**Background**
Tunnel survey contractors inspect rail, road and sewer tunnels on foot with hand lamps. It is slow, and satellite positioning does not work underground. A small firm wants to build them, order by order, a battery multirotor drone that flies itself along the tunnel and photographs both walls in one pass. Each customer has one or two aircraft and no workshop near the site.

**Goals**
- Fly at 2 m/s for 22 minutes on one battery, in tunnels down to 2 m wide and 1.5 m high.
- Photograph both walls at once in darkness, with image points no coarser than 1 mm at 1 m distance. Before a flight, each view can be set at least 40 degrees up and down.
- Measure its own distance to walls, roof and floor.
- Take 60 N anywhere on its outermost points, and a touch of a flat wall at 0.5 m/s, without a blade reaching anything.
- Let the pilot stop the rotors even if the flight software hangs.
- Allow broken legs and outer protection to be changed on site with hand tools, and the battery with none.

**Constraints**
- 40 aircraft a year.
- Ready to fly: at most 1,250 mm long, 1,000 mm wide and 400 mm high.
- Packed for an estate car, with the battery on: at most 1,000 x 650 x 550 mm. Packing takes no tools and cannot be done in a damaging order.
- Take-off mass at most 9 kg, so that one person can lift it.
- Battery voltage 22.2 V, to suit the customers' chargers.
- Air from 0 to 35 °C, with dripping water and spray. The computer that stores the survey must be sealed, and must run with the rotors stopped while data is read out.

**Design reasoning**

**What the tunnel asks of the rotors**

I allot 6.9 kg at first. With laminate plates and aluminium main tubes the parts come to about 7.9 kg, so I size power for 7.9 kg, or 77.5 N.

Four 406 mm propellers carry it. Of about 1,350 W in hover, some 60 W go to electronics. The pack holds 22.2 V x 25 Ah = 555 Wh, and 22 minutes take 500 Wh. Rotor power rises as the diameter falls: 330 mm propellers would need about 1,290 x 406/330 = 1,590 W, which empties the pack in 20 minutes.

Each motor sits 207 mm from the centreline. With upright axes the blade tips would pass 414 - 406 = 8 mm apart. I lean each axis 12 degrees outward, which opens that gap to about 31 mm. They also lean 8 degrees toward the middle. The two leans cost 3% of the lift.

Hover then needs 77.5/(4 x 0.97) = 20 N per rotor, and each motor gives 32 N at its peak. Together they lift 124 N, 1.6 times the weight. Hover torque is an estimated 0.47 N m against 0.53 N m continuous, so the motors should run warm but within rating, which a hover at 35 °C must show. They drive directly, on their own two ball bearings.

**Packing a 1.1 m aircraft**

Ready to fly it measures 1,113 x 976 x 339 mm, which is too long for the car. Four separately folding arms would not cure that, because the scanners at the two ends would still span almost 1,100 mm. So everything fore and aft of the centre body belongs to two T-shaped end frames, and each folds down 90 degrees on one crosswise pin. Folded, the aircraft is 976 x 579 x 482 mm.

The front legs stand at 176 mm from the centreline and the rear ones at 147 mm, so they pass each other. That only works if the front frame folds first. A loose rod between the two hinge knuckles enforces the order. It is longer than the gap between their round heels, so one end must always sit in a dimple. The rear frame is free only when the front one is fully folded.

**Holding the frames out**

The pin lies 208 mm from the rotors. Peak thrust brings 2 x 32 x 0.97 x 0.208 = 13 N m, which presses the knuckle up against the clevis roof. The legs press the same way on landing. Only loads the other way need the lock. 60 N down on an end bumper, 454 mm out, gives 27 N m. On the 6 mm index plunger, 14.5 mm from the pin, that is 1.9 kN, or 66 MPa in shear. The pin also bends, so its steel grade is still to be worked out.

A released frame weighs on the hinge with about 3 N m. Six disc springs press a friction washer with about 500 N: 500 x 0.4 x 9.25 mm = 1.9 N m, or about 2.2 N m with the rubbing of the bush opposite, which slows the fall. Clevis and knuckle are milled from 6061, because the plunger, pin and stops need accurate metal faces.

**Keeping walls off the blades**

Closed rings round the rotors would take about 5.5 m of tube and have to share the 31 mm between neighbouring discs. I use three rods per corner instead, with two braces and rubber caps. That takes about 3.8 m for the whole aircraft.

The rods are 10 x 1 mm carbon tube. The worst overhangs are those of the front corner rods and the side rods, 153 mm beyond their brace sleeves: 60 N x 153 mm / 58 mm³ = 158 MPa. The maker's bending strength for this tube is still to be obtained. With side rods 44 mm shorter, a flat wall resting on two rear caps would be only some 6 mm from the blades. At 60 N each, the caps would then take up at most 2 x 60 N x 6 mm = 0.7 J, and a touch at 0.5 m/s brings 1 J. At this length about 22 mm remain.

Rods and legs sit in slit sockets with a small clamp screw, so a broken one slides out. The root block holds the struts in the same way, because a strut bonded there would need a workshop, and it carries the leg. Braces are bonded into their sleeves, and each strut into its leg junction.

Against the roof, a pair of fins behind each scanner reaches 339 mm, about 30 mm above the highest blade tip.

**Seeing without light or satellites**

One level scanner would measure the walls at one height only. Two laser scanners, tilted 45 degrees at opposite ends, sweep walls, roof and floor. Range finders look up and down, and an optical flow camera watches the floor.

Each wall camera has 3.45 micron pixels behind a 6 mm lens: 0.58 mm per point at 1 m. At 2 m/s, an exposure of 0.29 ms blurs one point. A ring lamp surrounds each lens. The view is set once per tunnel, so a clamped pivot does the job of a motor gimbal without its mass. An M4 thumb screw holds the cradle 22 mm from the pivot, and its slot stops it at 45 degrees each way.

**Materials and processes for 40 a year**

- Spine, crossbar and boom are cross-drilled for pins and bolts, so they are 7075 aluminium tube, sawn and drilled in a jig. Tubes without holes are stock carbon.
- Many tube joints meet at odd angles, and 40 aircraft do not pay for moulds. They are printed in nylon powder, which needs no supports.
- Decks, lattices, links, fins and cheeks are flat and routed from phenolic laminate: 2 mm generally, 3 mm for the decks that carry the hinges.
- The rubber caps are simple enough for a two-plate press mould.

**Water, heat and wiring**

The computer sits in a gasketed box under the deck and is plugged in through a hatch. Its 15 W leave through a finned sink with a sealed fan: 15 x 1.2 K/W = 18 K above the air, with the rotors stopped. The housing above is only a drip cover. Its cable ports are notches, so it lowers over finished wiring.

Leads cross each hinge in loops beside the pin. The power board has a motor switch that is on only while a latching button is closed and the radio's own switch output is open. The flight controller has no part in it.

That alone would give the motors power as soon as the button is closed again, or a pack is plugged in while it is closed, with the hand still there. So a latch on the board keeps the switch off from that moment until the pilot has worked the radio's stop once from a distance: the output must close and open again. The radio is set to start with this output open, and to hold its state when it loses the pilot. Only the opened button or an unplugged pack resets the latch. A capacitor carries it through dips of a few tenths of a second, which is shorter than any change of pack. The model has only the bare board; these circuits aren't in it yet.

Motors, propellers, speed controllers, scanners, cameras, computer, radio and pack are bought.

**Building and repairing it**

The decks close round hinges, interlock rod and flight controller. The power board drops in through a window. The sealed box, camera heads and end frames follow, then cables, housing and tray. Battery and propellers come last. Two straps and a plug on top release the pack.

**Check against the brief**

- Flight of 22 minutes at 2 m/s: not yet shown. By calculation it uses nine tenths of the pack, but a cold or aged pack holds less; that and the hover power are to be tested. With a fifth kept in reserve it is just under 20 minutes. If the buyer wants 22 with that reserve, the pack must grow.
- Tunnel of 2 x 1.5 m: 512 mm remain on each side, and 1,161 mm of the height. Self-guidance is to be tested.
- Image points: met, 0.58 mm of the 1 mm allowed. Lamp brightness is to be tested.
- Aim: met, 45 degrees each way, where 40 are asked.
- Distance to walls, roof and floor: covered; accuracy to be tested.
- 60 N on the outermost points: to be tested. The longest overhangs see about 158 MPa, and some 12 mm should remain to the blades. Pushed upward, a side rod has little help from its nearly level brace, and may see 60 N x 228 mm / 58 mm³ = 236 MPa at its socket. If the clamped tube can't bear that, it needs a thicker wall.
- Wall touch at 0.5 m/s, about 1 J: to be tested. The rear is the weak place, where a flat wall resting on two caps is about 22 mm from the blades. If the force rises evenly to 60 N on each cap over that distance, the two take up 2 x 60 N x 22 mm / 2 = 1.3 J. Stiffer rods stop the aircraft sooner, but then see more than 60 N. A narrow pipe or bracket can also pass between the rods and reach a blade. That stays open: if the buyer's tunnels have such fittings, the gaps need further rods.
- Independent rotor stop: planned through the radio, but not shown until the board's circuits are drawn. Beyond radio range there is no stop, so how far the aircraft may fly from the pilot is to be settled with the buyer. Seen from above, the button lies about 75 mm from a blade's path, so it only keeps the rotors dead while hands are at the aircraft. When it is closed again, or a pack is plugged in while it is closed, the latch keeps the motors without power until the pilot has worked the radio's stop once from a distance. That it does so, and never drops out in flight, is to be tested.
- Site repair: met for legs and guard rods, and for braces, which are changed together with their sleeves. A broken strut slides out of the root block once its clamp screw is loose, and strut and leg junction are changed as one; the clamp's grip on landing is to be tested. The rear struts also carry the radio's antennas, in clips that are clamped too, so that they can move to the new strut. Battery without tools: met.
- Flying size: met, 1,113 x 976 x 339 mm, within 1,250 x 1,000 x 400 mm.
- Packed size, no tools: met, 976 x 579 x 482 mm, within 1,000 x 650 x 550 mm. Safe order: the rod enforces it, but each frame's feet end about 1 mm from the other frame's motor seats, so bent legs will touch. The legs must be shortened before release.
- Mass: met, about 7.9 kg of at most 9 kg, though 1 kg over my own allotment.
- Voltage: met, 22.2 V.
- 0 to 35 °C: the sink reaches about 53 °C on the hottest day; to be tested.
- Drips and spray: the computer's box has gaskets, but its deck grommets are slit, so a spray test must show that it stays dry. Scanners, camera heads, motors and the battery's plug stand in the open and are to be tested.
- The aircraft has no floats and must not be set down on water.

design.py (build123d, millimetres) builds the pieces and their assembly, and ends with product, the parts list, where each made piece names the folder of its shop programs. Its other words: bodies: what moves as one, the first standing still; joins: how the copies of a body hold; joints: a tree, each at 0 in the pose drawn; stops: copies that meet at the end of a range; followers: pushed along until they touch; cables: drawn only; order: each copy with the way it comes from, and how far; show: about six seconds of the product at work; yearly: how many are made in a year; spec: the ratings, loads, sizes and flows of such a product; drives: what moves each axis; tools: tool points with their payload; balances: it walks, flies, swims or balances. Part 1 of 4:

FILE: design.py
"""Tunnel inspection quadcopter: a crosswise centre body with battery and two wall cameras, and two folding end frames with rotors, guards and lidars."""
import math
from functools import cache

from build123d import *


# ---------------------------------------------------------------- general
PLATE = 2
FIT, BOND = 0.5, 0.4  # play in a sintered hole or notch, and in a tube's socket, where epoxy takes it up
CLAMP_PLAY = 0.2  # in a slit socket, which closes on its tube before the lugs meet
LEAD = 0.5  # lead-in at the mouth of a socket
M3, M3_PLATE, M3_PRINT = 3, 3.2, 3.6  # thread, and clearance holes in plate and in or over nylon
WASHER = (9, 3.2, 0.8)  # ISO 7093 M3
AXIS_Z = 210  # spine, crossbar and boom
FRONT, REAR = 0, 1

# Tubes as (diameter, wall)
LEG, STRUT, ROD, BRACE = (12, 1), (10, 1), (10, 1), (8, 1)  # stock roll-wrapped carbon tube; 60 N on a guard's cap leaves it some 12 mm from the blades
SPINE, CROSSBAR, BOOM = (25, 1), (20, 0.8), (16, 0.8)
DOWEL = 4  # ISO 8752 spring pins, which clock them and back up their bonds
GLUE_HOLE = 2.5  # epoxy is injected here once a tube is pinned
CLAMP_SCREW, CLAMP_HOLES = (2.2, 9.5), (5, 2.7, 1.7)  # tapping screw of a slit socket; room for its head, clearance and pilot
SLIT, LUG_D, LUG_OUT, LUG_SPAN = 2.4, 6, 3.2, (-6.7, 3.7)  # the lugs of that screw: diameter, distance from the bore, and ends

# ---------------------------------------------------------------- centre body
FLOOR_Z, DECK_GAP = 194, 35  # top of the lower deck, and the room between the decks
DECK = 3  # the decks carry the hinges, so in laminate they are thicker than the other plates
DECK_Z = FLOOR_Z - DECK
ROOF_Z = FLOOR_Z + DECK_GAP
UPPER_TOP = ROOF_Z + DECK
HULL_X, HULL_Y, HULL_TOP = 73, 195, 238
NOTCH_X, NOTCH_Y = 32, 130  # the bay at each end, for the camera bracket
HULL_CORNER, NOTCH_CORNER, HULL_SHOULDER, HULL_WALL = 16, 4, 12, 1.5
HORN_SCREW = (52, 184)
BOX_POST, TRAY_POST = (52, 80), (36, 110)  # deck standoffs
STANDOFF_D, STANDOFF_THREAD = 6, 10
UPPER_X, UPPER_Y, UPPER_LUG = 60, 124, 69
UPPER_STRIP, UPPER_WINDOW = 48, (94, 67)  # the strip is the top chord between the hinges; board and radio pass the windows
DRAIN = (66, 100)
TRAY_X, TRAY_Y, TRAY_Z = 51, 117, 241
TRAY_RIBS, TRAY_WINDOW = (-94, 0, 94), (54, 76)
PAD, PAD_WINDOW = (78, 190, 1), (46, 130)
BATTERY, BATTERY_EDGE, BATTERY_WRAP = (84, 202, 64), 5, (29, 0.5)  # the wrap over each end: its length and thickness
STOP_POST_X, STOP_POST = 19, (7, 6, 62)
BATTERY_Z = TRAY_Z + PLATE + PAD[2]
STRAP_Y, STRAP_W, STRAP_T = 44, 20, 1.5
PLUG_AT, PLUG = (-26, -88), (21, 18, 10)  # XT90
PLUG_FOOT = 1.5  # keeps the socket off the cells
BOX_X, BOX_Y, BOX_Z, BOX_WALL, BOX_CORNER, BOX_RIM = 60, 88, 123, 2, 8, 6
GASKET_T, GASKET_SEAT, GASKET_STOP = 3, 2, 7  # foam, free and squeezed by a third; diameter of the collars that stop it there
COMPUTER_Y, COMPUTER, COMPUTER_HOLES = -24, 92, 82
COMPUTER_LEADS = ("rear lidar", "radio", "right camera", "pilot", "left camera", "supply", "encoder", "front lidar")  # along x
STACK_PITCH, STACK_ROWS, STACK_SIZE = 18, (4.5, 13), (14.5, 17, 17)  # double sockets that face the hatch
USB_PLUG, USB_SHELL, USB_RELIEF = (16, 22, 8), (12, 9, 4.5), (6, 8)  # USB-A, as it stands in and out of its socket
HEADERS = {"data": (20, -39), "flow": (40, 26), "fan": (-40, 26)}  # on the computer
HATCH_Z, HATCH, HATCH_COVER, HATCH_SCREW = 156, (72, 42), (100, 58), (42, 22)  # in the box's left end
HATCH_EAR = 15  # carries the sealing face round the screw in the middle of each long side
FAN, FAN_BORE, FAN_HUB, FAN_PORT = (50, 10), 47.2, 25, (-40, 32)
SPREADER, SPREADER_WINDOW, HEAT_SINK = (COMPUTER, 1.5), 72, (60, 10)
FLOW_Y, FLOW_HOLES = 52, 24
VENT_AT = (-BOX_X, 40, 170)
DATA_AT, DATA_SOCKET = (BOX_X, -64, 165), (16, 8, 12)
PDB_Y, PDB, PDB_HOLES, PDB_LIFT = -58, (92, 64, 1.6), (82, 40), 8
BATTERY_PAD_X, BATTERY_PAD_Y = (3, 21), -26  # on the power board
ESC_PADS = {-1: (40, 3), 1: (31, 25)}  # the controllers on its right and its left
SOCKETS = {"radio": (-17, 28), "pilot": (0, 28), "stop": (18, 28), "left lamp": (-4, 20.5), "right lamp": (6.5, 20.5), "computer": (18, 19.5)}
RADIO_Y, RADIO, RADIO_HOLES, AERIAL_Y = 43, (64, 40, 14), 52, (2, 13)
PILOT, PILOT_HOLES, DAMPER = (40, 40, 14), 30.5, (7, 10)  # 30.5 mm flight controller pattern
PILOT_PORTS = {"sticks": (-13.5, 1), "computer": (-4.5, 1), "up": (4.5, 1), "down": (13.5, 1), "board": (0, -1)}  # x, and side
CABLE_SLOT, CABLE_SLOT_AT = (32, 12), (19, 74)  # USB and XT90 plugs pass through it
SEALED_LEAD, SEALED_PITCH, BATTERY_LEAD, ESC_LEAD, MOTOR_LEAD, RANGER_LEAD, COAX = 3.5, 7, 6, 6, 4, 3, 2
SIDE_PORT_Y, END_PORT_X, PORT, PORT_LEVELS = 34, 12, (14, 26), (214, 206, 199)  # notches in the housing's rim, and the heights of their leads
LEAD_PORT_X, LEAD_PORT_Y = (1, 10), -110
BEZEL = (28, 17, 1)
BUTTON_DEPTH = 18
BUTTON_AT, BUTTON_PANEL = (HULL_X + BEZEL[2], -58, 216), HULL_WALL + BEZEL[2]
RANGER, RANGER_HOLES = (40, 20, 22), 28
DOWN_RANGER, DOWN_RANGER_DROP, RANGER_PORT_D = (61, 154), 20, 8
UP_RANGER_Y, UP_RANGER_Z, STAND_X, STAND_FOOT = 134, 290, 26, 6

# ---------------------------------------------------------------- fold hinge, from its pin
HINGE_X, HINGE_Z = 102, 200  # folded, the aircraft is 482 wide
CLEVIS_BACK, CLEVIS_END, CLEVIS_Y, CLEVIS_JAW = -60, 22, 21, 16.5
CLEVIS_SCREWS = [(x, y) for x in (-54, -38) for y in (-16, 16)]
CLEVIS_BAY, CLEVIS_RELIEF = (12, -37), 5.5  # half width and end of the lightening bay; corner radius
CLEVIS_POCKET, CLEVIS_SKIN = (-33, -21), 2.5  # lightens it from below, behind the back wall
CLEVIS_APRON, CLEVIS_CORNER = -12, 3.3  # the back wall reaches down to here; its corner reliefs stand so far in front of it
CLEVIS_STEP = (9, 15)  # behind this the roof is thicker, for the plunger's thread
CLEVIS_EYES = [(-46, 11.5, 14), (-14, 22, 10)]  # lightening holes
KNUCKLE_Y, KNUCKLE_LOW, KNUCKLE_TOP, KNUCKLE_HEEL, KNUCKLE_FLANK = 15, -15, 25, 14.5, 13
KNUCKLE_FOOT, KNUCKLE_CHIN = (6.5, 13), -8  # the flat that meets the back wall, and the height to which it slopes up
KNUCKLE_END, KNUCKLE_SLEEVE, KNUCKLE_SEAT, KNUCKLE_BORE = 50, 29, 15, 25.2
KNUCKLE_DOWELS, KNUCKLE_EYE = (30, 43), (9, 4, 8)  # and a lightening hole
PLUNGER, PLUNGER_PIN, PLUNGER_TRAVEL, PLUNGER_HEX, PLUNGER_KNOB = (12, 1.5, 20), 6, 6, (14, 7), (25, 24)  # M12 x 1.5 index plunger
LOCK_HOLE = (6.1, 6.5)
PIN_D, PIN_PLAY, PIN_LENGTH, PIN_HEAD, PIN_THREAD = 6, 0.03, 50, (10, 4.5), (5, 0.8, 9.5)  # ISO 7379 shoulder screw
BUSH_D, BUSH_FLANGE = 8, 1  # H7 seat of a 6 x 8 flanged bush
THRUST_BUSH, FRICTION_WASHER = (10, 8), (24, 13, 1.5)
DISC, DISCS = (12.5, 6.2, 0.7), 6  # DIN 2093 A, 1 high when free; the stack is squeezed from 6 to 5, and presses with 500 N
INTERLOCK_D, INTERLOCK_Y, INTERLOCK_TIP, INTERLOCK_TRAVEL, INTERLOCK_PLAY = 6, 8.5, 2, 1.8, 0.2
DIMPLE_D, DRILL_POINT = 8, 118
FOLD = 90

# ---------------------------------------------------------------- end frame, x outward
CROSS_X, CROSS_Y = 310, 185
SPINE_X = (HINGE_X + KNUCKLE_SEAT, CROSS_X - 11)
BOOM_X = (CROSS_X + 11, 478)
BLOCK_H = 30  # between the lattice plates
APEX_X = 150  # the struts aim at this point of the spine
ROOT_BOLT, TEE_BOLT, NOSE_BOLT, FORK_BOLT, COLLAR_BOLT = (-117, 19), (-60, 19), (51, 15), (-15, 52), (18, 100)  # from the middle of the crossbar
LATTICE = [(-124, 24), (-104, 41), (-52, 41), (-20, 62), (10, 62), (22, 26), (58, 21)]
LATTICE_WINDOWS = [[(-45, 36), (-22, 17), (-22, 47)], [(-50, 13), (-26, 13), (-50, 32)], [(-15, 14), (14, 14), (-15, 41)], [(13, 23), (5, 55), (-12, 45)],
                   [(-99, 17), (-81, 35), (-99, 35)], [(-94, 15), (-77, 15), (-77, 32)]]
LINK_W, LINK_EYE, LINK_LUG = 5, 8, 4
ESC_AT, ESC, ESC_HOLES = (-88.5, 27), (42, 24, 14), 32
ESC_PLUG, ESC_PLUG_Y = (7, 12, 8), 5.5
TIE_Y, PLATE_TIE_X, PLATE_TIE_Y = 124, (-102, 30), 12.3  # cable ties
LATTICE_SLOT = (30, 10)
TEE_DOWELS = (-35, 33, 30)  # in spine, crossbar and boom

MOTOR_Y, MOTOR_Z = 207, 222
CANT_OUT, CANT_IN = 12, 8
DISH_D, DISH_FOOT, DISH_H, DISH_FLOOR, DISH_KEEL = 58, 48, 16, 5, (7, 17)
DISH_RIM, MOTOR_SLEEVE = 1.5, 6  # the rim centres the motor; metal sleeves in the floor take its screws' pull
CHANNEL, CHANNEL_SINK, CHANNEL_LIPS = 4.4, 1.6, 3.2  # the motor's leads snap into it, under the bell
SEAT_SLEEVE, SEAT_START, SEAT_BOLT_Y = 26, 136, 164
MOTOR_D, MOTOR_H, MOTOR_BASE, STATOR_D, STACK, MOTOR_FOOT, MOTOR_PCD, MOTOR_RELIEF = 57, 29, 49, 50, 12, 4, 25, 11  # 5012 outrunner
PROP_SEAT, PROP_SEAT_D, SHAFT_D, PROP_HOLES = MOTOR_H + 3, 18, 4, 12
MOTOR_BEARING = (4, 11, 4)
PROP_HUB, PROP_CAP = (22, 7), (20, 2.5)
BLADE = [(5, 14, 5, 0), (20, 18, 5, 7), (36, 29, 4, 17), (62, 38, 3.2, 19), (100, 35, 2.6, 13), (145, 27, 2, 9), (185, 18, 1.4, 7), (199, 11, 1, 6), (203, 5, 0.8, 6)]  # radius, chord, thickness, angle
AEROFOIL = ([(0, 0), (0.08, 0.4), (0.3, 0.62), (0.65, 0.48), (1, 0)], [(1, 0), (0.65, -0.24), (0.3, -0.38), (0.08, -0.28), (0, 0)])  # back and face, in chords and thicknesses
PROP_ANGLE = (129, 71, 114, 36)  # front left, front right, rear right, rear left

LEG_Y = (176, 147)  # front, rear: the legs pass each other when folded
LEG_Z = (4, AXIS_Z - 12)
JUNCTION_Z = 119
CORNER_RISE, CORNER_BRACE_AT = (23, 26), (133, 148)
CORNER_ROD_START, CORNER_ROD_END = 12, (292, 302)  # from the leg's axis
SIDE_ROD, SIDE_DROOP, SIDE_BRACE_AT = (18, 274), 5.5, 115  # from the motor's axis; a flat wall on two rear caps stays some 22 mm from the blades
END_ROD, END_ROD_Y, END_BRACE_AT = (12, 242), 148, 121  # from the crossbar's axis
SOCKET_WALL = 2.2
SEAT_REACH, SIDE_REACH, JUNCTION_REACH, JUNCTION_SPAN, SLEEVE_HALF, SLEEVE_REACH = 38, 54, 36, (-16, 20), 14, 28  # the mouths of the sockets
ROD_CAP, BUMPER, FOOT = (15, 28, 20), (24, 14, 9.5), (17, 16, 12)  # diameter, length, depth of the bore
CAP_GRIP = 0.6  # twice what a moulded bore strays
ANTENNA_AT, ANTENNA_DROP = 112, 16  # along the rear struts

LIDAR_X, LIDAR_Z, LIDAR_TILT = 497, 265, 45
LIDAR_D, LIDAR_BASE, LIDAR_H, LIDAR_PCD = 70, 20, 40, 52
LIDAR_DISC = (64, 4)
FIN_GAP = 20
FIN_BOLTS = [(402, AXIS_Z), (468, AXIS_Z), (476, 264), (402, 332)]
FIN_WINDOWS = [[(439, 262), (452, 246), (457, 282), (431, 313), (438, 288)], [(416, 222), (455, 222), (453, 236), (436, 253), (430, 236)]]
DROP_X, DROP_Z, DROP_HOLES, DROP_FOOT = 468, 192, 15, (24, 26, 9)
NOSE_CAMERA_AT, NOSE_CAMERA = (448, 126), 22
ENCODER_X, ENCODER = 398, (46, 22, 14)

# ---------------------------------------------------------------- camera heads, y outward
HEAD_X, HEAD_Y, HEAD_Z, AIM = 40, 246, 238, 45
HEAD_POSE = (0, -14)  # left, right: degrees up
CHEEK_X, CHEEK_GAP = -14, FIN_GAP
CHEEK = [(-110, -42), (-74, -42), (-18, -32), (14, -26), (25, -2), (19, 41), (-18, 42), (-60, 18), (-88, -7), (-110, -8)]  # from the pivot
CHEEK_BOLTS, CHEEK_TIES = [(-102, -18), (-87, -34)], [(9, 33), (8, -19)]
HEAD_BLOCK_Y, HEAD_BLOCK_BOLTS = (92, 168), (99, 114)
HEAD_BLOCK_WINDOWS = [(103, 110, 27), (118, 126, 27), (134, 152, 14)]  # from, to and height; none opens the housing's wall
CLAMP_R, CLAMP_SLOT = 22, 4.4
CLAMP_SLEEVE, CLAMP_LENGTH = (8, 4.3, 20), 30  # brings the clamp's knurl out through the outer cheek
DRIVER_AT, DRIVER, DRIVER_HOLES = (-56, -9), (36, 26, 18), 26
CAMERA, CAMERA_Y, CAMERA_HOLES, LENS = 29, (-30, 10), (-16, -2), (30, 28)  # 29 mm camera, C-mount lens
CAMERA_PLUG, CAMERA_RELIEF = (22, 15, 9), (6, 7)  # right-angle screw-lock USB 3 plug
CRADLE_WALL, CRADLE_Y, CRADLE_BORE = 3, (-22, 4), 2.6  # the bore leaves the pivot 0.4 of end play, which the clamp screw takes up
LAMP_Y, LAMP_D, LAMP_BORE, LAMP_H, LAMP_BACK, LAMP_WALL, LAMP_PCD = 24, 80, 52, 13, 4.5, 1.2, 66
LAMP_LEAD, LAMP_PORT, LAMP_TAB = 3, 8, 4.5
LAMP_BOARD, DIFFUSER_T = (76.8, 55.2, 1.6), 2

UP = (Align.CENTER, Align.CENTER, Align.MIN)
DOWN = (Align.CENTER, Align.CENTER, Align.MAX)
X, Y, Z, ZERO = Vector(1, 0, 0), Vector(0, 1, 0), Vector(0, 0, 1), Vector(0, 0, 0)
SIDES = (1, -1)


# ================================================================ shared features
def facing(point, way):
    """A place at point, with its z along way."""
    return Plane(origin=Vector(point), z_dir=Vector(way)).location


def barrel(start, way, d, near, far, mode=Mode.ADD):
    """A cylinder on the line from start along way, between two distances."""
    with Locations(facing(Vector(start) + way * near, way)):
        Cylinder(d / 2, far - near, align=UP, mode=mode)


def socket(start, way, tube, near, far, through=False, play=BOND):
    """The bore for a tube, with a lead-in at each open end."""
    r = (tube[0] + play) / 2
    barrel(start, way, 2 * r, near, far, Mode.SUBTRACT)
    for mouth, out in [(far, way)] + [(near, -way)] * through:
        with Locations(facing(Vector(start) + way * mouth, out)):
            Cone(r, r + LEAD, LEAD, align=DOWN, mode=Mode.SUBTRACT)


def boss_d(tube):
    return tube[0] + BOND + 2 * SOCKET_WALL


def tapered(start, way, root, mouth, near, far):
    """A boss that is thickest at its root, where a knock on its tube bends it most."""
    with Locations(facing(Vector(start) + way * near, way)):
        Cone(root / 2, mouth / 2, far - near, align=UP)


def clamp_at(start, way, distance, out):
    """The place of a clamp on a tube's axis: x along the tube, y out to the lugs, z toward the screw's head."""
    return Plane(Vector(start) + way * distance, way, way.cross(out)).location


def clamp_head(tube):
    """Where the clamp's screw seats."""
    return Pos(0, (tube[0] + BOND) / 2 + LUG_OUT, LUG_SPAN[1])


def pinch(place, tube, slit):
    """Two lugs on a socket, and the slit, from one end to the other, that their screw draws shut. The bore is cut afterwards."""
    head, (low, high) = clamp_head(tube), LUG_SPAN
    room, clearance, pilot = CLAMP_HOLES
    with Locations(place):
        with Locations((0, 0, low)):
            Box(LUG_D, head.position.Y, high - low, align=(Align.CENTER, Align.MIN, Align.MIN))
        with Locations(head):
            Cylinder(LUG_D / 2, high - low, align=DOWN)
            Cylinder(room / 2, tube[0], align=UP, mode=Mode.SUBTRACT)
            Cylinder(clearance / 2, high, align=DOWN, mode=Mode.SUBTRACT)
            Cylinder(pilot / 2, high - low, align=DOWN, mode=Mode.SUBTRACT)
        with Locations((slit[0], 0, 0)):
            Box(slit[1] - slit[0], head.position.Y + LUG_D, SLIT, align=(Align.MIN, Align.MIN, Align.CENTER), mode=Mode.SUBTRACT)


def rounded(points, radius):
    """A polygon with round corners."""
    with BuildSketch(mode=Mode.PRIVATE) as sketch:
        Polygon(*points, align=None)
        fillet(sketch.vertices(), radius)
    face = sketch.sketch.face()
    return face if face.normal_at().Z > 0 else -face


def both_sides(half):
    """The points of an outline, and their images across the x axis."""
    return [*half, *[(x, -y) for x, y in reversed(half)]]


def four(x, y):
    return [(a * x, b * y) for a in SIDES for b in SIDES]


def slope(degrees, heading=X):
    """The direction that rises from heading by that angle."""
    return heading * math.cos(math.radians(degrees)) + Z * math.sin(math.radians(degrees))


def tube(section, length, holes=()):
    """A sawn tube along z; holes: (height, direction, diameter), right through."""
    with BuildPart() as part:
        with BuildSketch():
            Circle(section[0] / 2)
            Circle(section[0] / 2 - section[1], mode=Mode.SUBTRACT)
        extrude(amount=length)
        for z, way, d in holes:
            barrel((0, 0, z), way, d, -section[0], section[0], Mode.SUBTRACT)
    return part.part


# ================================================================ centre body
def hull_outline(inset=0.0):
    x, y, nx, ny = HULL_X - inset, HULL_Y - inset, NOTCH_X + inset, NOTCH_Y - inset
    with BuildSketch(mode=Mode.PRIVATE) as plan:
        Rectangle(2 * x, 2 * y)
        with Locations((0, y), (0, -y)):
            Rectangle(2 * nx, 2 * (y - ny), mode=Mode.SUBTRACT)
        fillet([v for v in plan.vertices() if abs(v.Y) > y - 1], HULL_CORNER - inset)
        fillet([v for v in plan.vertices() if abs(abs(v.Y) - ny) < 0.1], NOTCH_CORNER + inset)
    return plan.sketch


CLEVIS_HOLES = [(s * (HINGE_X + x), s * y) for s in SIDES for x, y in CLEVIS_SCREWS]
HEAD_BLOCK_HOLES = [(CHEEK_X, s * y) for s in SIDES for y in HEAD_BLOCK_BOLTS]
PDB_POSTS = [(x, PDB_Y + y) for x, y in four(PDB_HOLES[0] / 2, PDB_HOLES[1] / 2)]
PILOT_POSTS = four(PILOT_HOLES / 2, PILOT_HOLES / 2)
RADIO_POSTS = [(s * RADIO_HOLES / 2, RADIO_Y) for s in SIDES]
RANGER_POSTS = [(DOWN_RANGER[0], DOWN_RANGER[1] + s * RANGER_HOLES / 2) for s in SIDES]
COMPUTER_POSTS = [(x, COMPUTER_Y + y) for x, y in four(COMPUTER_HOLES / 2, COMPUTER_HOLES / 2)]
FLOW_POSTS = [(s * FLOW_HOLES / 2, FLOW_Y) for s in SIDES]
BATTERY_PORT = (sum(LEAD_PORT_X) / 2, LEAD_PORT_Y, HULL_TOP)
DECK_SLOTS = [(s * CABLE_SLOT_AT[0], CABLE_SLOT_AT[1]) for s in SIDES]
HATCH_PLACE = Plane((0, BOX_Y, HATCH_Z), -X, Y)
HATCH_MIDDLES = [(0, side * HATCH_SCREW[1]) for side in SIDES]
HATCH_POSTS = four(*HATCH_SCREW) + HATCH_MIDDLES
FRAME_HOLES = four(*BOX_POST) + four(*TRAY_POST) + CLEVIS_HOLES + HEAD_BLOCK_HOLES


@cache
def make_lower_deck():
    with BuildPart() as deck:
        with BuildSketch():
            add(hull_outline())
            RectangleRounded(2 * (HINGE_X + CLEVIS_POCKET[1] - FIT), 2 * CLEVIS_Y, 2)  # a tongue closes each clevis from below
            fillet([v for v in vertices() if abs(abs(v.X) - HULL_X) < 0.1 and abs(abs(v.Y) - CLEVIS_Y) < 0.1], 3)
            with Locations(*DECK_SLOTS):
                SlotOverall(*CABLE_SLOT, mode=Mode.SUBTRACT)  # cable ways to the underside box
            with Locations(DOWN_RANGER):
                Circle(RANGER_PORT_D / 2, mode=Mode.SUBTRACT)  # lead of the range finder
            with Locations(*FRAME_HOLES, *PDB_POSTS, *PILOT_POSTS, *RADIO_POSTS, *RANGER_POSTS, *four(*DRAIN)):
                Circle(M3_PLATE / 2, mode=Mode.SUBTRACT)
            with Locations(*four(*HORN_SCREW)):
                Circle(M3_PRINT / 2, mode=Mode.SUBTRACT)
        extrude(amount=DECK)
    return deck.part


@cache
def make_upper_deck():
    quarter = [(UPPER_LUG, UPPER_STRIP / 2), (UPPER_X, 34), (UPPER_X, 96), (42, UPPER_Y)]
    with BuildPart() as deck:
        with BuildSketch():
            add(rounded(both_sides(quarter + [(-x, y) for x, y in reversed(quarter)]), 4))
            with GridLocations(0, UPPER_STRIP + UPPER_WINDOW[1], 1, 2):
                RectangleRounded(*UPPER_WINDOW, 4, mode=Mode.SUBTRACT)
            with Locations((END_PORT_X + 1, LEAD_PORT_Y + 9)):
                RectangleRounded(32, 28, 4, mode=Mode.SUBTRACT)  # the battery leads lift out with the board
            with Locations((BUTTON_AT[0] - BUTTON_DEPTH - 1, BUTTON_AT[1])):
                RectangleRounded(BUTTON_DEPTH, 14, 3, align=(Align.MIN, Align.CENTER), mode=Mode.SUBTRACT)  # the stop button passes here as the housing comes down
            with Locations(*FRAME_HOLES):
                Circle(M3_PLATE / 2, mode=Mode.SUBTRACT)
        extrude(amount=DECK)
    return deck.part


@cache
def make_deck_standoff():
    with BuildPart() as standoff:
        Cylinder(STANDOFF_D / 2, DECK_GAP, align=UP)
        chamfer(standoff.edges().filter_by(GeomType.CIRCLE), 0.3)
        barrel(ZERO, Z, M3, 0, STANDOFF_THREAD, Mode.SUBTRACT)
        barrel(Z * DECK_GAP, -Z, M3, 0, STANDOFF_THREAD, Mode.SUBTRACT)
        barrel(ZERO, Z, 2.5, 0, DECK_GAP, Mode.SUBTRACT)
    return standoff.part


def hull_body(inset):
    with BuildPart(mode=Mode.PRIVATE) as body:
        extrude(hull_outline(inset), amount=HULL_TOP - FLOOR_Z - inset)
        fillet(body.edges().group_by(Axis.Z)[-1], HULL_SHOULDER - inset)
    return body.part


def port(x, y, way):
    """A notch in the housing's rim: the middle of its sill, with y up and z outward."""
    return Plane((x, y, FLOOR_Z), Z.cross(way), way).location


def port_outline(grow=0.0):
    with BuildSketch(mode=Mode.PRIVATE) as outline:
        Rectangle(PORT[0] + 2 * grow, PORT[1] - PORT[0] / 2, align=(Align.CENTER, Align.MIN))
        with Locations((0, PORT[1] - PORT[0] / 2)):
            Circle(PORT[0] / 2 + grow)
    return outline.sketch


# Each grommet's places, and the leads that it seals, from the top down
PORTS = {"Front harness grommet": ([port(HULL_X, s * SIDE_PORT_Y, X) for s in SIDES], (SEALED_LEAD, ESC_LEAD, 0)),
         "Rear left harness grommet": ([port(-HULL_X, SIDE_PORT_Y, -X)], (SEALED_LEAD, ESC_LEAD, COAX)),
         "Rear right harness grommet": ([port(-HULL_X, -SIDE_PORT_Y, -X)], (COAX, ESC_LEAD, 0)),
         "Left head grommet": ([port(END_PORT_X, NOTCH_Y, Y)], (SEALED_LEAD, SEALED_LEAD, RANGER_LEAD)),
         "Right head grommet": ([port(END_PORT_X, -NOTCH_Y, -Y)], (SEALED_LEAD, SEALED_LEAD, 0))}


@cache
def make_housing():
    """The rounded cover keeps drips and spray off. It comes down over the finished wiring: its ports are notches, and the XT90 passes the slot in its roof."""
    top, deck, tray = HULL_TOP - FLOOR_Z, UPPER_TOP - FLOOR_Z, TRAY_Z - FLOOR_Z
    with BuildPart() as housing:
        add(hull_body(0))
        add(hull_body(HULL_WALL), mode=Mode.SUBTRACT)
        for y in TRAY_RIBS:
            with Locations((0, y, top - 1)):
                Box(80, 10, tray - top + 1, align=UP)  # the tray lies on these pads, and the straps pass between them
            with Locations((0, y, deck)):
                Box(80, 2, top - deck - 1, align=UP)  # ribs take the battery's weight to the upper deck
        for x, y in four(*TRAY_POST):
            barrel((x, y, 0), Z, 10, deck, tray)
            barrel((x, y, 0), Z, M3_PRINT, deck, tray, Mode.SUBTRACT)
        for x, y in four(*HORN_SCREW):
            barrel((x, y, 0), Z, 9, 0, top - 1)
            barrel((x, y, 0), Z, 4, 0, 5, Mode.SUBTRACT)  # heat-set insert
            barrel((x, y, 0), Z, M3_PRINT, 5, 9, Mode.SUBTRACT)
        with BuildSketch(Plane(Vector(BUTTON_AT) - Z * FLOOR_Z, Y, X)):
            SlotOverall(BEZEL[0], BEZEL[1])  # bezel of the stop button
        extrude(amount=-BUTTON_PANEL)
        Box(3 * HULL_X, 2 * (CLEVIS_Y + FIT), DECK_GAP + FIT, align=UP, mode=Mode.SUBTRACT)  # the hinges come through
        with Locations((CHEEK_X, 0, 0)):
            Box(CHEEK_GAP + 2 * FIT, 2 * HULL_Y, DECK_GAP + FIT, align=UP, mode=Mode.SUBTRACT)  # and the head blocks
        for places, _ in PORTS.values():
            for place in places:
                extrude(port_outline().moved(Pos(0, 0, -FLOOR_Z) * place), amount=2 * HULL_WALL, both=True, mode=Mode.SUBTRACT)
        barrel(Vector(BUTTON_AT) - Z * FLOOR_Z, -X, 12 + FIT, 0, BUTTON_PANEL, Mode.SUBTRACT)
        with BuildSketch(Plane(Vector(BATTERY_PORT) - Z * FLOOR_Z)):
            SlotOverall(*CABLE_SLOT)
        extrude(amount=-2 * HULL_WALL, mode=Mode.SUBTRACT)
    return housing.part


@cache
def make_battery_tray():
    with BuildPart() as tray:
        with BuildSketch():
            RectangleRounded(2 * TRAY_X, 2 * TRAY_Y, 8)
            with Locations((0, TRAY_Y), (0, -TRAY_Y)):
                Rectangle(58, 2 * (TRAY_Y - BATTERY[1] / 2), mode=Mode.SUBTRACT)  # leads pass at the ends
            fillet([v for v in vertices() if abs(abs(v.X) - 29) < 0.1], 3)
            with Locations(*four(BATTERY[0] / 2 + 0.5, STRAP_Y)):
                SlotOverall(STRAP_W + 6, 4, rotation=90, mode=Mode.SUBTRACT)
            with GridLocations(0, TRAY_RIBS[2], 1, 2):
                RectangleRounded(*TRAY_WINDOW, 6, mode=Mode.SUBTRACT)
            with Locations(*four(*TRAY_POST)):
                Circle(M3_PLATE / 2, mode=Mode.SUBTRACT)
        extrude(amount=PLATE)
    return tray.part


@cache
def make_battery_pad():
    with BuildPart() as pad:
        with BuildSketch():
            RectangleRounded(PAD[0], PAD[1], 6)
            RectangleRounded(*PAD_WINDOW, 6, mode=Mode.SUBTRACT)
        extrude(amount=PAD[2])
    return pad.part


@cache
def make_battery_stop():
    """Two posts at the battery's right end, on the tray's two screws there; its leads come down between them."""
    wide, deep, high = STOP_POST
    y = TRAY_POST[1] - BATTERY[1] / 2 - 1 - deep / 2
    with BuildPart() as stop:
        with BuildSketch():
            RectangleRounded(2 * TRAY_POST[0] + 12, 2 * y + deep, 4)
            Rectangle(2 * STOP_POST_X - wide, 2 * y + deep, mode=Mode.SUBTRACT)
            with GridLocations(2 * TRAY_POST[0], 0, 2, 1):
                Circle(M3_PRINT / 2, mode=Mode.SUBTRACT)
        extrude(amount=STAND_FOOT)
        with BuildSketch():
            with Locations((STOP_POST_X, y), (-STOP_POST_X, y)):
                RectangleRounded(wide, deep, 2)
        extrude(amount=high)
        chamfer(stop.edges().group_by(Axis.Z)[-1], 1)
        with Locations((0, y, high / 2)):
            Box(2 * STOP_POST_X, deep / 2, deep)
    return stop.part


def box_rim(hole):
    """The face on which the underside box seals."""
    with BuildSketch(mode=Mode.PRIVATE) as rim:
        RectangleRounded(2 * BOX_X, 2 * BOX_Y, BOX_CORNER)
        Rectangle(2 * (BOX_X - BOX_RIM), 2 * (BOX_Y - BOX_RIM), mode=Mode.SUBTRACT)
        with Locations(*four(*BOX_POST)):
            Circle(7.5)
            Circle(hole / 2, mode=Mode.SUBTRACT)
    return rim.sketch


def hatch_opening():
    with BuildSketch(mode=Mode.PRIVATE) as opening:
        RectangleRounded(*HATCH, 6)
        with Locations(*HATCH_MIDDLES):
            Circle(HATCH_EAR / 2, mode=Mode.SUBTRACT)
        fillet(opening.vertices().filter_by_position(Axis.X, -HATCH_EAR, HATCH_EAR), 3)
    return opening.sketch


@cache
def make_underside_box():
    """The sealed room of the computer, which is plugged in through the hatch. Screws through its floor, and through the deck above it, are set in sealant."""
    high = DECK_Z - GASKET_SEAT - BOX_Z
    with BuildPart() as box:
        with BuildSketch():
            RectangleRounded(2 * BOX_X, 2 * BOX_Y, BOX_CORNER)
        extrude(amount=high)
        fillet(box.edges().group_by(Axis.Z)[0], 3)
        with BuildSketch(Plane.XY.offset(BOX_WALL)):
            RectangleRounded(2 * (BOX_X - BOX_WALL), 2 * (BOX_Y - BOX_WALL), BOX_CORNER - BOX_WALL)
            with Locations(*four(*BOX_POST)):
                Circle(6.5, mode=Mode.SUBTRACT)
        extrude(amount=high, mode=Mode.SUBTRACT)
        extrude(box_rim(M3_PRINT).moved(Pos(0, 0, high)), amount=-3)
        hatch = Plane(HATCH_PLACE.origin - Z * BOX_Z, HATCH_PLACE.x_dir, HATCH_PLACE.z_dir)
        extrude(hatch.location * hatch_opening(), amount=-BOX_WALL, mode=Mode.SUBTRACT)
        for point in HATCH_POSTS:
            seat = hatch.from_local_coords((*point, GASKET_SEAT))
            barrel(seat, -Y, 8, 0, 9)  # stops the cover, and holds a heat-set insert
            barrel(seat, -Y, 4, 0, 5, Mode.SUBTRACT)
            barrel(seat, -Y, M3_PRINT, 5, 7.5, Mode.SUBTRACT)
        for x, y in four(*BOX_POST):
            barrel((x, y, 0), Z, 8, 0, high - 4, Mode.SUBTRACT)  # screw wells
            barrel((x, y, high), Z, GASKET_STOP, 0, GASKET_SEAT)  # the screw clamps this collar to the deck
            barrel((x, y, 0), Z, M3_PRINT, 0, high + GASKET_SEAT, Mode.SUBTRACT)
        with BuildSketch():
            with Locations((0, COMPUTER_Y)):
                RectangleRounded(SPREADER_WINDOW, SPREADER_WINDOW, 6)  # the heat sink stands out here
            with Locations((0, FLOW_Y)):
                Circle((12 + FIT) / 2)
            with Locations(FAN_PORT):
                Circle(LAMP_PORT / 2)
            with Locations(*COMPUTER_POSTS, *FLOW_POSTS):
                Circle(M3_PRINT / 2)
        extrude(amount=BOX_WALL, mode=Mode.SUBTRACT)
        barrel(Vector(VENT_AT) - Z * BOX_Z, X, 6 + FIT, 0, BOX_WALL, Mode.SUBTRACT)
        with Locations(Vector(DATA_AT) - Z * BOX_Z):
            Box(3 * BOX_WALL, DATA_SOCKET[0] + FIT, DATA_SOCKET[1] + FIT, mode=Mode.SUBTRACT)
    return box.part


@cache
def make_box_gasket():
    with BuildPart() as gasket:
        extrude(box_rim(GASKET_STOP + FIT), amount=GASKET_T)
    return gasket.part


@cache
def make_hatch_cover():
    with BuildPart() as cover:
        with BuildSketch():
            RectangleRounded(*HATCH_COVER, 6)
            with Locations(*HATCH_POSTS):
                Circle(M3_PLATE / 2, mode=Mode.SUBTRACT)
        extrude(amount=PLATE)
    return cover.part


@cache
def make_hatch_gasket():
    with BuildPart() as gasket:
        with BuildSketch():
            RectangleRounded(*HATCH_COVER, 6)
            add(hatch_opening(), mode=Mode.SUBTRACT)
            with Locations(*HATCH_POSTS):
                Circle((8 + FIT) / 2, mode=Mode.SUBTRACT)
        extrude(amount=GASKET_T)
    return gasket.part


@cache
def make_heat_spreader():
    with BuildPart() as plate:
        with BuildSketch():
            RectangleRounded(SPREADER[0], SPREADER[0], 6)
            with GridLocations(COMPUTER_HOLES, COMPUTER_HOLES, 2, 2):
                Circle(M3_PRINT / 2, mode=Mode.SUBTRACT)
        extrude(amount=SPREADER[1])
    return plate.part


@cache
def make_sensor_stand():
    """At the battery's left end: it stops the pack, and guards the upward range finder. Its foot lies on the tray's two screws there."""
    y, shelf = UP_RANGER_Y - TRAY_POST[1], UP_RANGER_Z - TRAY_Z - PLATE
    top = shelf + RANGER[2] + 12
    with BuildPart() as stand:
        with BuildSketch():
            RectangleRounded(2 * TRAY_POST[0] + 12, 14, 4)
            with GridLocations(2 * TRAY_POST[0], 0, 2, 1):
                Circle(M3_PRINT / 2, mode=Mode.SUBTRACT)
        extrude(amount=STAND_FOOT)
        with BuildSketch(Plane.YZ.offset(STAND_X), Plane.YZ.offset(-STAND_X)):
            Polygon((-7, 0), (7, 0), (y + 10, shelf - 3), (y + 10, shelf), (y + 4, top), (y - 3, top), (y - 10, shelf), (-7, 10), align=None)
        extrude(amount=2, both=True)
        with BuildSketch(Plane.XY.offset(shelf), Plane.XY.offset(top)):
            with Locations((0, y)):
                Rectangle(2 * STAND_X + 4, RANGER[1] + 4)
        extrude(amount=-3)
        with Locations((0, y, top)):
            Box(RANGER[0] + 2, RANGER[1] + 0.6, 6, mode=Mode.SUBTRACT)
        for s in SIDES:
            barrel((s * RANGER_HOLES / 2, y, shelf), -Z, M3_PRINT, 0, 3, Mode.SUBTRACT)
    return stand.part


@cache
def make_power_board():
    with BuildPart() as board:
        with BuildSketch():
            RectangleRounded(PDB[0], PDB[1], 3)
            with GridLocations(*PDB_HOLES, 2, 2):
                Circle(M3_PLATE / 2, mode=Mode.SUBTRACT)
        extrude(amount=PDB[2])
    return board.part


# ================================================================ fold hinge
POINT_SLOPE = math.tan(math.radians(90 - DRILL_POINT / 2))  # depth of a drill's point for each mm of radius
DIMPLES = [(-Z, INTERLOCK_Y), (-X, -INTERLOCK_Y)]  # the first faces the interlock rod when the front frame is folded, the second when the rear frame is deployed
LOCK_WAYS = (Z, -X)  # the holes that face the plunger, deployed and folded
INTERLOCK_LENGTH = 2 * (HINGE_X - KNUCKLE_HEEL) + INTERLOCK_TRAVEL - INTERLOCK_PLAY


def clevis_fork():
    """The room for the knuckle, in plan. The cutter's corners lie beside the stop, and a little behind it."""
    with BuildSketch(mode=Mode.PRIVATE) as fork:
        centre = KNUCKLE_LOW + CLEVIS_CORNER
        with Locations((centre, 0)):
            Rectangle(3 * CLEVIS_END, 2 * CLEVIS_JAW, align=(Align.MIN, Align.CENTER))
            Rectangle(CLEVIS_CORNER, 2 * (CLEVIS_JAW - CLEVIS_RELIEF), align=(Align.MAX, Align.CENTER))
            with GridLocations(0, 2 * (CLEVIS_JAW - CLEVIS_RELIEF), 1, 2):
                Circle(CLEVIS_RELIEF)
    return fork.sketch


def clevis_roof():
    with BuildSketch(mode=Mode.PRIVATE) as roof:
        with Locations((CLEVIS_STEP[0], 0)):
            RectangleRounded(2 * CLEVIS_END, 2 * CLEVIS_JAW, CLEVIS_RELIEF, align=(Align.MIN, Align.CENTER))
    return roof.sketch


def clevis_pocket():
    with BuildSketch(mode=Mode.PRIVATE) as pocket:
        with Locations((CLEVIS_POCKET[1], 0)):
            RectangleRounded(CLEVIS_POCKET[1] - CLEVIS_POCKET[0], 2 * CLEVIS_JAW, CLEVIS_RELIEF, align=(Align.MAX, Align.CENTER))
        with Locations((sum(CLEVIS_POCKET) / 2, 0)):
            Rectangle(-CLEVIS_BACK, 2 * CLEVIS_BAY[0], align=(Align.MAX, Align.CENTER))
    return pocket.sketch


@cache
def make_hinge_clevis():
    """Between the decks. Thrust presses the knuckle against its roof; folded, the knuckle's foot meets its back wall."""
    low, top = FLOOR_Z - HINGE_Z, ROOF_Z - HINGE_Z
    with BuildPart() as clevis:
        with BuildSketch(Plane.XY.offset(CLEVIS_APRON)):
            with Locations(((CLEVIS_BACK + CLEVIS_END) / 2, 0)):
                RectangleRounded(CLEVIS_END - CLEVIS_BACK, 2 * CLEVIS_Y, 3)
            with Locations((CLEVIS_BACK, 0)):
                RectangleRounded(2 * (CLEVIS_BAY[1] - CLEVIS_BACK), 2 * CLEVIS_BAY[0], CLEVIS_RELIEF, mode=Mode.SUBTRACT)
        extrude(amount=top - CLEVIS_APRON)
        with Locations((CLEVIS_POCKET[1], 0, low)):
            Box(-CLEVIS_BACK, 2 * CLEVIS_Y, low - CLEVIS_APRON, align=(Align.MAX, Align.CENTER, Align.MAX), mode=Mode.SUBTRACT)  # seat on the lower deck
        for plan, roof in ((clevis_fork(), CLEVIS_STEP[1]), (clevis_roof(), KNUCKLE_TOP), (clevis_pocket(), top - CLEVIS_SKIN)):
            extrude(plan.moved(Pos(0, 0, CLEVIS_APRON)), amount=roof - CLEVIS_APRON, dir=Z, mode=Mode.SUBTRACT)
        barrel(ZERO, -Y, PIN_D, 0, CLEVIS_Y, Mode.SUBTRACT)
        barrel(ZERO, Y, THRUST_BUSH[0], 0, CLEVIS_Y, Mode.SUBTRACT)
        barrel(ZERO, Z, PLUNGER[0], CLEVIS_STEP[1], top, Mode.SUBTRACT)
        for s in SIDES:
            barrel((0, s * INTERLOCK_Y, 0), X, INTERLOCK_D + INTERLOCK_PLAY, CLEVIS_POCKET[1], 0, Mode.SUBTRACT)  # one guides the rod, and the other is plugged
        for x, z, d in CLEVIS_EYES:
            barrel((x, 0, z), Y, d, -CLEVIS_Y, CLEVIS_Y, Mode.SUBTRACT)
        for x, y in CLEVIS_SCREWS:
            for face, way in ((low, Z), (top, -Z)):
                barrel((x, y, face), way, M3, 0, 8, Mode.SUBTRACT)
                barrel((x, y, face), way, 2.5, 8, 10, Mode.SUBTRACT)
    return clevis.part


def knuckle_profile():
    with BuildSketch(mode=Mode.PRIVATE) as profile:
        Circle(KNUCKLE_HEEL)
        Polygon((0, KNUCKLE_LOW + 3), (KNUCKLE_FOOT[0], KNUCKLE_LOW), (KNUCKLE_FOOT[1], KNUCKLE_LOW), (CLEVIS_END, KNUCKLE_CHIN), (CLEVIS_END, KNUCKLE_TOP),
                (KNUCKLE_FLANK, KNUCKLE_TOP), (KNUCKLE_FLANK, 0), align=None)
        fillet([v for v in profile.vertices() if v.X > 1 and abs(Vector(v).length - KNUCKLE_HEEL) < 0.01], CLEVIS_RELIEF)
    return profile.sketch


@cache
def make_hinge_knuckle():
    """The plunger rides on its round heel, and drops into a hole at each end of the fold."""
    axis = Z * (AXIS_Z - HINGE_Z)
    with BuildPart() as knuckle:
        with BuildSketch(Plane.XZ):
            add(knuckle_profile())
            Circle(BUSH_D / 2, mode=Mode.SUBTRACT)
            with Locations(KNUCKLE_EYE[:2]):
                Circle(KNUCKLE_EYE[2] / 2, mode=Mode.SUBTRACT)
        extrude(amount=KNUCKLE_Y, both=True)
        barrel(axis, X, KNUCKLE_SLEEVE, CLEVIS_END, KNUCKLE_END)
        barrel(axis, X, KNUCKLE_BORE, KNUCKLE_SEAT, KNUCKLE_END, Mode.SUBTRACT)
        mouths = [e for e in knuckle.edges().filter_by(GeomType.CIRCLE) if e.is_closed and (abs(e.radius - BUSH_D / 2) < 0.01 and abs(e.arc_center.X) < 1
                                                                                             or abs(e.radius - KNUCKLE_BORE / 2) < 0.01 and e.arc_center.X > KNUCKLE_SEAT + 1)]
        chamfer(mouths, LEAD)
        for x in KNUCKLE_DOWELS:
            barrel(axis + X * x, Y, DOWEL, -KNUCKLE_Y, KNUCKLE_Y, Mode.SUBTRACT)
        for way in LOCK_WAYS:
            barrel(ZERO, way, LOCK_HOLE[0], KNUCKLE_HEEL - LOCK_HOLE[1], KNUCKLE_HEEL, Mode.SUBTRACT)
        for way, y in DIMPLES:
            with Locations(facing(way * KNUCKLE_HEEL + Y * y, -way)):
                Cone(DIMPLE_D / 2, 0, DIMPLE_D / 2 * POINT_SLOPE, align=UP, mode=Mode.SUBTRACT)
    return knuckle.part


@cache
def make_interlock_rod():
    """It lies between the two heels, and is longer than their gap: the rear frame folds only after the front one, and must open before it."""
    with BuildPart() as rod:
        with BuildSketch(Plane.XZ):
            cone = (INTERLOCK_D - INTERLOCK_TIP) / 2 * POINT_SLOPE
            Polygon((0, 0), (INTERLOCK_TIP / 2, 0), (INTERLOCK_D / 2, cone), (INTERLOCK_D / 2, INTERLOCK_LENGTH - cone), (INTERLOCK_TIP / 2, INTERLOCK_LENGTH), (0, INTERLOCK_LENGTH), align=None)
        revolve(axis=Axis.Z)
    return rod.part


# ================================================================ end frame
APEX = Vector(APEX_X, 0, AXIS_Z)
SIDE_ROOT, SIDE_WAY = Vector(CROSS_X, MOTOR_Y, AXIS_Z), slope(-SIDE_DROOP, Y)
END_ROOT = Vector(CROSS_X, END_ROD_Y, AXIS_Z)
STRUT_START, STRUT_END = 25, 10  # bare of tube, from the apex and from the leg's axis
ROOT_REACH = 45  # from the apex to the mouths of the struts' sockets


def junction(end):
    return Vector(CROSS_X, LEG_Y[end], JUNCTION_Z)


def heading(end):
    """Strut, leg and corner rod lie in one upright plane, which runs this way."""
    return Vector(CROSS_X - APEX_X, LEG_Y[end], 0).normalized()


def strut_way(end):
    return (junction(end) - APEX).normalized()


def strut_length(end):
    return math.floor((junction(end) - APEX).length - STRUT_START - STRUT_END)


def corner_way(end):
    return slope(CORNER_RISE[end], heading(end))


def corner_node(end):
    return junction(end) + corner_way(end) * CORNER_BRACE_AT[end]


def guard(kind):
    """The middle of the sleeve on a side or end rod, and that rod's direction."""
    return (SIDE_ROOT + SIDE_WAY * SIDE_BRACE_AT, SIDE_WAY) if kind == "side" else (END_ROOT + X * END_BRACE_AT, X)


def brace_line(end, kind):
    """A brace from the corner sleeve: its direction, its length, and the gap that is left at each node."""
    span = guard(kind)[0] - corner_node(end)
    length = round(span.length - 22)
    return span.normalized(), length, (span.length - length) / 2


def other_hand(part):
    with BuildPart() as mirrored:
        add(mirror(part, Plane.XZ, mode=Mode.PRIVATE))
    return mirrored.part


SPINE_DOWELS = [HINGE_X + x for x in KNUCKLE_DOWELS] + [CROSS_X + TEE_DOWELS[0]]
SPINE_HOLES = [(x - SPINE_X[0], Y, DOWEL) for x in SPINE_DOWELS]
CROSSBAR_HOLES = [(CROSS_Y + s * y, X, d) for s in SIDES for y, d in ((SEAT_BOLT_Y, M3_PLATE), (TEE_DOWELS[1], DOWEL))]
BOOM_HOLES = [(x - BOOM_X[0], Y, M3_PLATE) for x, z in FIN_BOLTS if z == AXIS_Z] + [(CROSS_X + TEE_DOWELS[2] - BOOM_X[0], Y, DOWEL)]


@cache
def make_spine():
    return tube(SPINE, SPINE_X[1] - SPINE_X[0], SPINE_HOLES)


@cache
def make_crossbar():
    return tube(CROSSBAR, 2 * CROSS_Y, CROSSBAR_HOLES)


@cache
def make_boom():
    return tube(BOOM, BOOM_X[1] - BOOM_X[0], BOOM_HOLES)


@cache
def make_leg():
    return tube(LEG, LEG_Z[1] - LEG_Z[0])


@cache
def make_strut(end):
    return tube(STRUT, strut_length(end))


@cache
def make_corner_rod(end):
    return tube(ROD, CORNER_ROD_END[end] - CORNER_ROD_START)


@cache
def make_side_rod():
    return tube(ROD, SIDE_ROD[1] - SIDE_ROD[0])


@cache
def make_end_rod():
    return tube(ROD, END_ROD[1] - END_ROD[0])


@cache
def make_brace(end, kind):
    return tube(BRACE, brace_line(end, kind)[1])


LATTICE_BOLTS = [(x, s * y) for x, y in (ROOT_BOLT, TEE_BOLT, NOSE_BOLT, FORK_BOLT) for s in SIDES]
LINKS = [(Vector(x, s * y), Vector(math.copysign(COLLAR_BOLT[0], x), s * COLLAR_BOLT[1])) for x, y in (TEE_BOLT, NOSE_BOLT) for s in SIDES]
ESC_POSTS = [(ESC_AT[0] + a * ESC_HOLES / 2, s * ESC_AT[1]) for s in SIDES for a in SIDES]


@cache
def make_lattice_plate():
    with BuildPart() as plate:
        with BuildSketch():
            add(rounded(both_sides(LATTICE), 7))
            for window in LATTICE_WINDOWS:
                for s in SIDES:
                    add(rounded([(x, s * y) for x, y in window], 2), mode=Mode.SUBTRACT)
            with Locations((-92, 0)), GridLocations(38, 0, 4, 1, align=(Align.MIN, Align.CENTER)):
                SlotOverall(*LATTICE_SLOT, mode=Mode.SUBTRACT)
            with Locations(*LATTICE_BOLTS, *ESC_POSTS, *both_sides([(x, PLATE_TIE_Y) for x in PLATE_TIE_X])):
                Circle(M3_PLATE / 2, mode=Mode.SUBTRACT)
        extrude(amount=PLATE)
    return plate.part

def root_clamps(end):
    """Of both struts: the lugs stand outward, and the screws' heads are below."""
    out = Z.cross(heading(end))
    return [(clamp_at(ZERO, to_side(strut_way(end), s) * -s, -s * (ROOT_REACH - LUG_D / 2 - 1), to_side(out, s)), STRUT) for s in SIDES]


@cache
def make_root_block(end):
    """On the spine, from the apex: it takes both struts and the first bolts of the lattice."""
    bolt = CROSS_X + ROOT_BOLT[0] - APEX_X
    ways = [Vector(strut_way(end).X, s * strut_way(end).Y, strut_way(end).Z) for s in SIDES]
    with BuildPart() as block:
        barrel(ZERO, X, boss_d(SPINE), 3, bolt + 6)
        with BuildSketch():
            with Locations((bolt, 0)):
                SlotCenterToCenter(2 * ROOT_BOLT[1], 10, rotation=90)
                with GridLocations(0, 2 * ROOT_BOLT[1], 1, 2):
                    Circle(M3_PRINT / 2, mode=Mode.SUBTRACT)
        extrude(amount=BLOCK_H / 2, both=True)
        for way in ways:
            barrel(ZERO, way, boss_d(STRUT), 14, ROOT_REACH)
        for place, section in root_clamps(end):
            pinch(place, section, (MOUTH_SLIT[0], -MOUTH_SLIT[0]))  # alike both ways, as the two clamps face opposite ways along their struts
        socket(ZERO, X, SPINE, 3, bolt + 6, through=True)
        for way in ways:
            socket(ZERO, way, STRUT, STRUT_START, ROOT_REACH, play=CLAMP_PLAY)
    return block.part


@cache
def make_tee_block():
    back, nose, wide = 6 - TEE_BOLT[0], NOSE_BOLT[0] + 6, FORK_BOLT[1] + 6
    with BuildPart() as tee:
        barrel(ZERO, -X, boss_d(SPINE), 0, back)
        barrel(ZERO, X, boss_d(BOOM), 0, nose)
        barrel(ZERO, Y, boss_d(CROSSBAR), -wide, wide)
        with BuildSketch():
            for x, y in (TEE_BOLT, NOSE_BOLT):
                with Locations((x, 0)):
                    SlotCenterToCenter(2 * y, 10, rotation=90)
            with Locations((FORK_BOLT[0] / 2, FORK_BOLT[1]), (FORK_BOLT[0] / 2, -FORK_BOLT[1])):
                SlotCenterToCenter(-FORK_BOLT[0], 10)
            with Locations(*LATTICE_BOLTS[2:]):
                Circle(M3_PRINT / 2, mode=Mode.SUBTRACT)
        extrude(amount=BLOCK_H / 2, both=True)
        for root, _ in LINKS:
            with Locations(root + Y * math.copysign(5 - LINK_EYE / 2 - FIT, root.Y) - Z * PLATE):
                Box(16, 10, BLOCK_H, align=UP, mode=Mode.SUBTRACT)  # a link's eye is clamped on this step, under a spacer
        socket(ZERO, -X, SPINE, CROSS_X - SPINE_X[1], back)
        socket(ZERO, X, BOOM, BOOM_X[0] - CROSS_X, nose)
        socket(ZERO, Y, CROSSBAR, -wide, wide, through=True)
        for point, way in ((X * TEE_DOWELS[0], Y), (Y * TEE_DOWELS[1], X), (-Y * TEE_DOWELS[1], X), (X * TEE_DOWELS[2], Y)):
            barrel(point, way, DOWEL, -BLOCK_H / 2, BLOCK_H / 2, Mode.SUBTRACT)
            barrel(point, Z, GLUE_HOLE, 0, BLOCK_H / 2, Mode.SUBTRACT)
    return tee.part


@cache
def make_link_collar():
    with BuildPart() as collar:
        barrel(ZERO, Y, boss_d(CROSSBAR), -7, 7)
        with BuildSketch(Plane.XY.offset(-PLATE)):
            SlotCenterToCenter(2 * COLLAR_BOLT[0], 10)
        extrude(amount=-LINK_LUG)
        for s in SIDES:
            barrel((s * COLLAR_BOLT[0], 0, 0), Z, M3_PRINT, -PLATE - LINK_LUG, 0, Mode.SUBTRACT)
        socket(ZERO, Y, CROSSBAR, -7, 7, through=True)
    return collar.part


@cache
def make_link():
    """Four of these brace the crossbar to spine and boom."""
    length = round((LINKS[0][1] - LINKS[0][0]).length, 1)
    with BuildPart() as link:
        with BuildSketch() as outline:
            Rectangle(length, LINK_W, align=(Align.MIN, Align.CENTER))
            with Locations((0, 0), (length, 0)):
                Circle(LINK_EYE / 2)
            fillet([v for v in outline.vertices() if abs(abs(v.Y) - LINK_W / 2) < 0.01], 6)
            with Locations((0, 0), (length, 0)):
                Circle(M3_PLATE / 2, mode=Mode.SUBTRACT)
        extrude(amount=PLATE)
    return link.part


def motor_tilt(side=1):
    return Rot(-side * CANT_OUT, -CANT_IN, 0)


MOTOR_HOLES = [(MOTOR_PCD / 2 * math.cos(math.radians(a)), MOTOR_PCD / 2 * math.sin(math.radians(a))) for a in range(45, 360, 90)]


def motor_dish():
    """The tapered cup under a motor, with the 5012's four M3 on 25 mm."""
    pilot = (MOTOR_BASE + FIT) / 2
    with BuildPart(mode=Mode.PRIVATE) as dish:
        with BuildSketch(Plane.XZ):
            Polygon((MOTOR_RELIEF / 2, 0), (MOTOR_RELIEF / 2, -DISH_FLOOR), (DISH_D / 2 - 4, -DISH_FLOOR), (DISH_FOOT / 2 - 2.5, -DISH_H), (DISH_FOOT / 2, -DISH_H),
                    (DISH_D / 2, -DISH_FLOOR), (DISH_D / 2, DISH_RIM), (pilot + LEAD, DISH_RIM), (pilot, DISH_RIM - LEAD), (pilot, 0), align=None)
        revolve(axis=Axis.Z)
        with Locations((0, 0, -DISH_FLOOR)):
            Box(DISH_KEEL[0], DISH_FOOT - 2, DISH_KEEL[1], align=DOWN)  # takes a knock on the side rod across to the crossbar
        for x, y in MOTOR_HOLES:
            barrel((x, y, 0), -Z, MOTOR_SLEEVE, 0, DISH_FLOOR, Mode.SUBTRACT)
    return dish.part


def seat_clamps(end):
    """Of the leg, the end rod and the side rod: each can be changed with a screwdriver."""
    back = LUG_D / 2 + 1
    return [(clamp_at(Y * (LEG_Y[end] - MOTOR_Y), -Z, SEAT_REACH - back, -X), LEG), (clamp_at(END_ROOT - SIDE_ROOT, X, SEAT_REACH - back, -Y), ROD),
            (clamp_at(ZERO, SIDE_WAY, SIDE_REACH - back, SIDE_WAY.cross(X)), ROD)]


def junction_clamps(end):
    """Of the leg and the corner rod."""
    return [(clamp_at(ZERO, Z, JUNCTION_SPAN[0] / 2, Y), LEG), (clamp_at(ZERO, slope(CORNER_RISE[end]), JUNCTION_REACH - LUG_D / 2 - 1, slope(CORNER_RISE[end] - 90)), ROD)]


SLEEVE_CLAMP, MOUTH_SLIT = (clamp_at(ZERO, X, 0, -Z), ROD), (-11, 5)
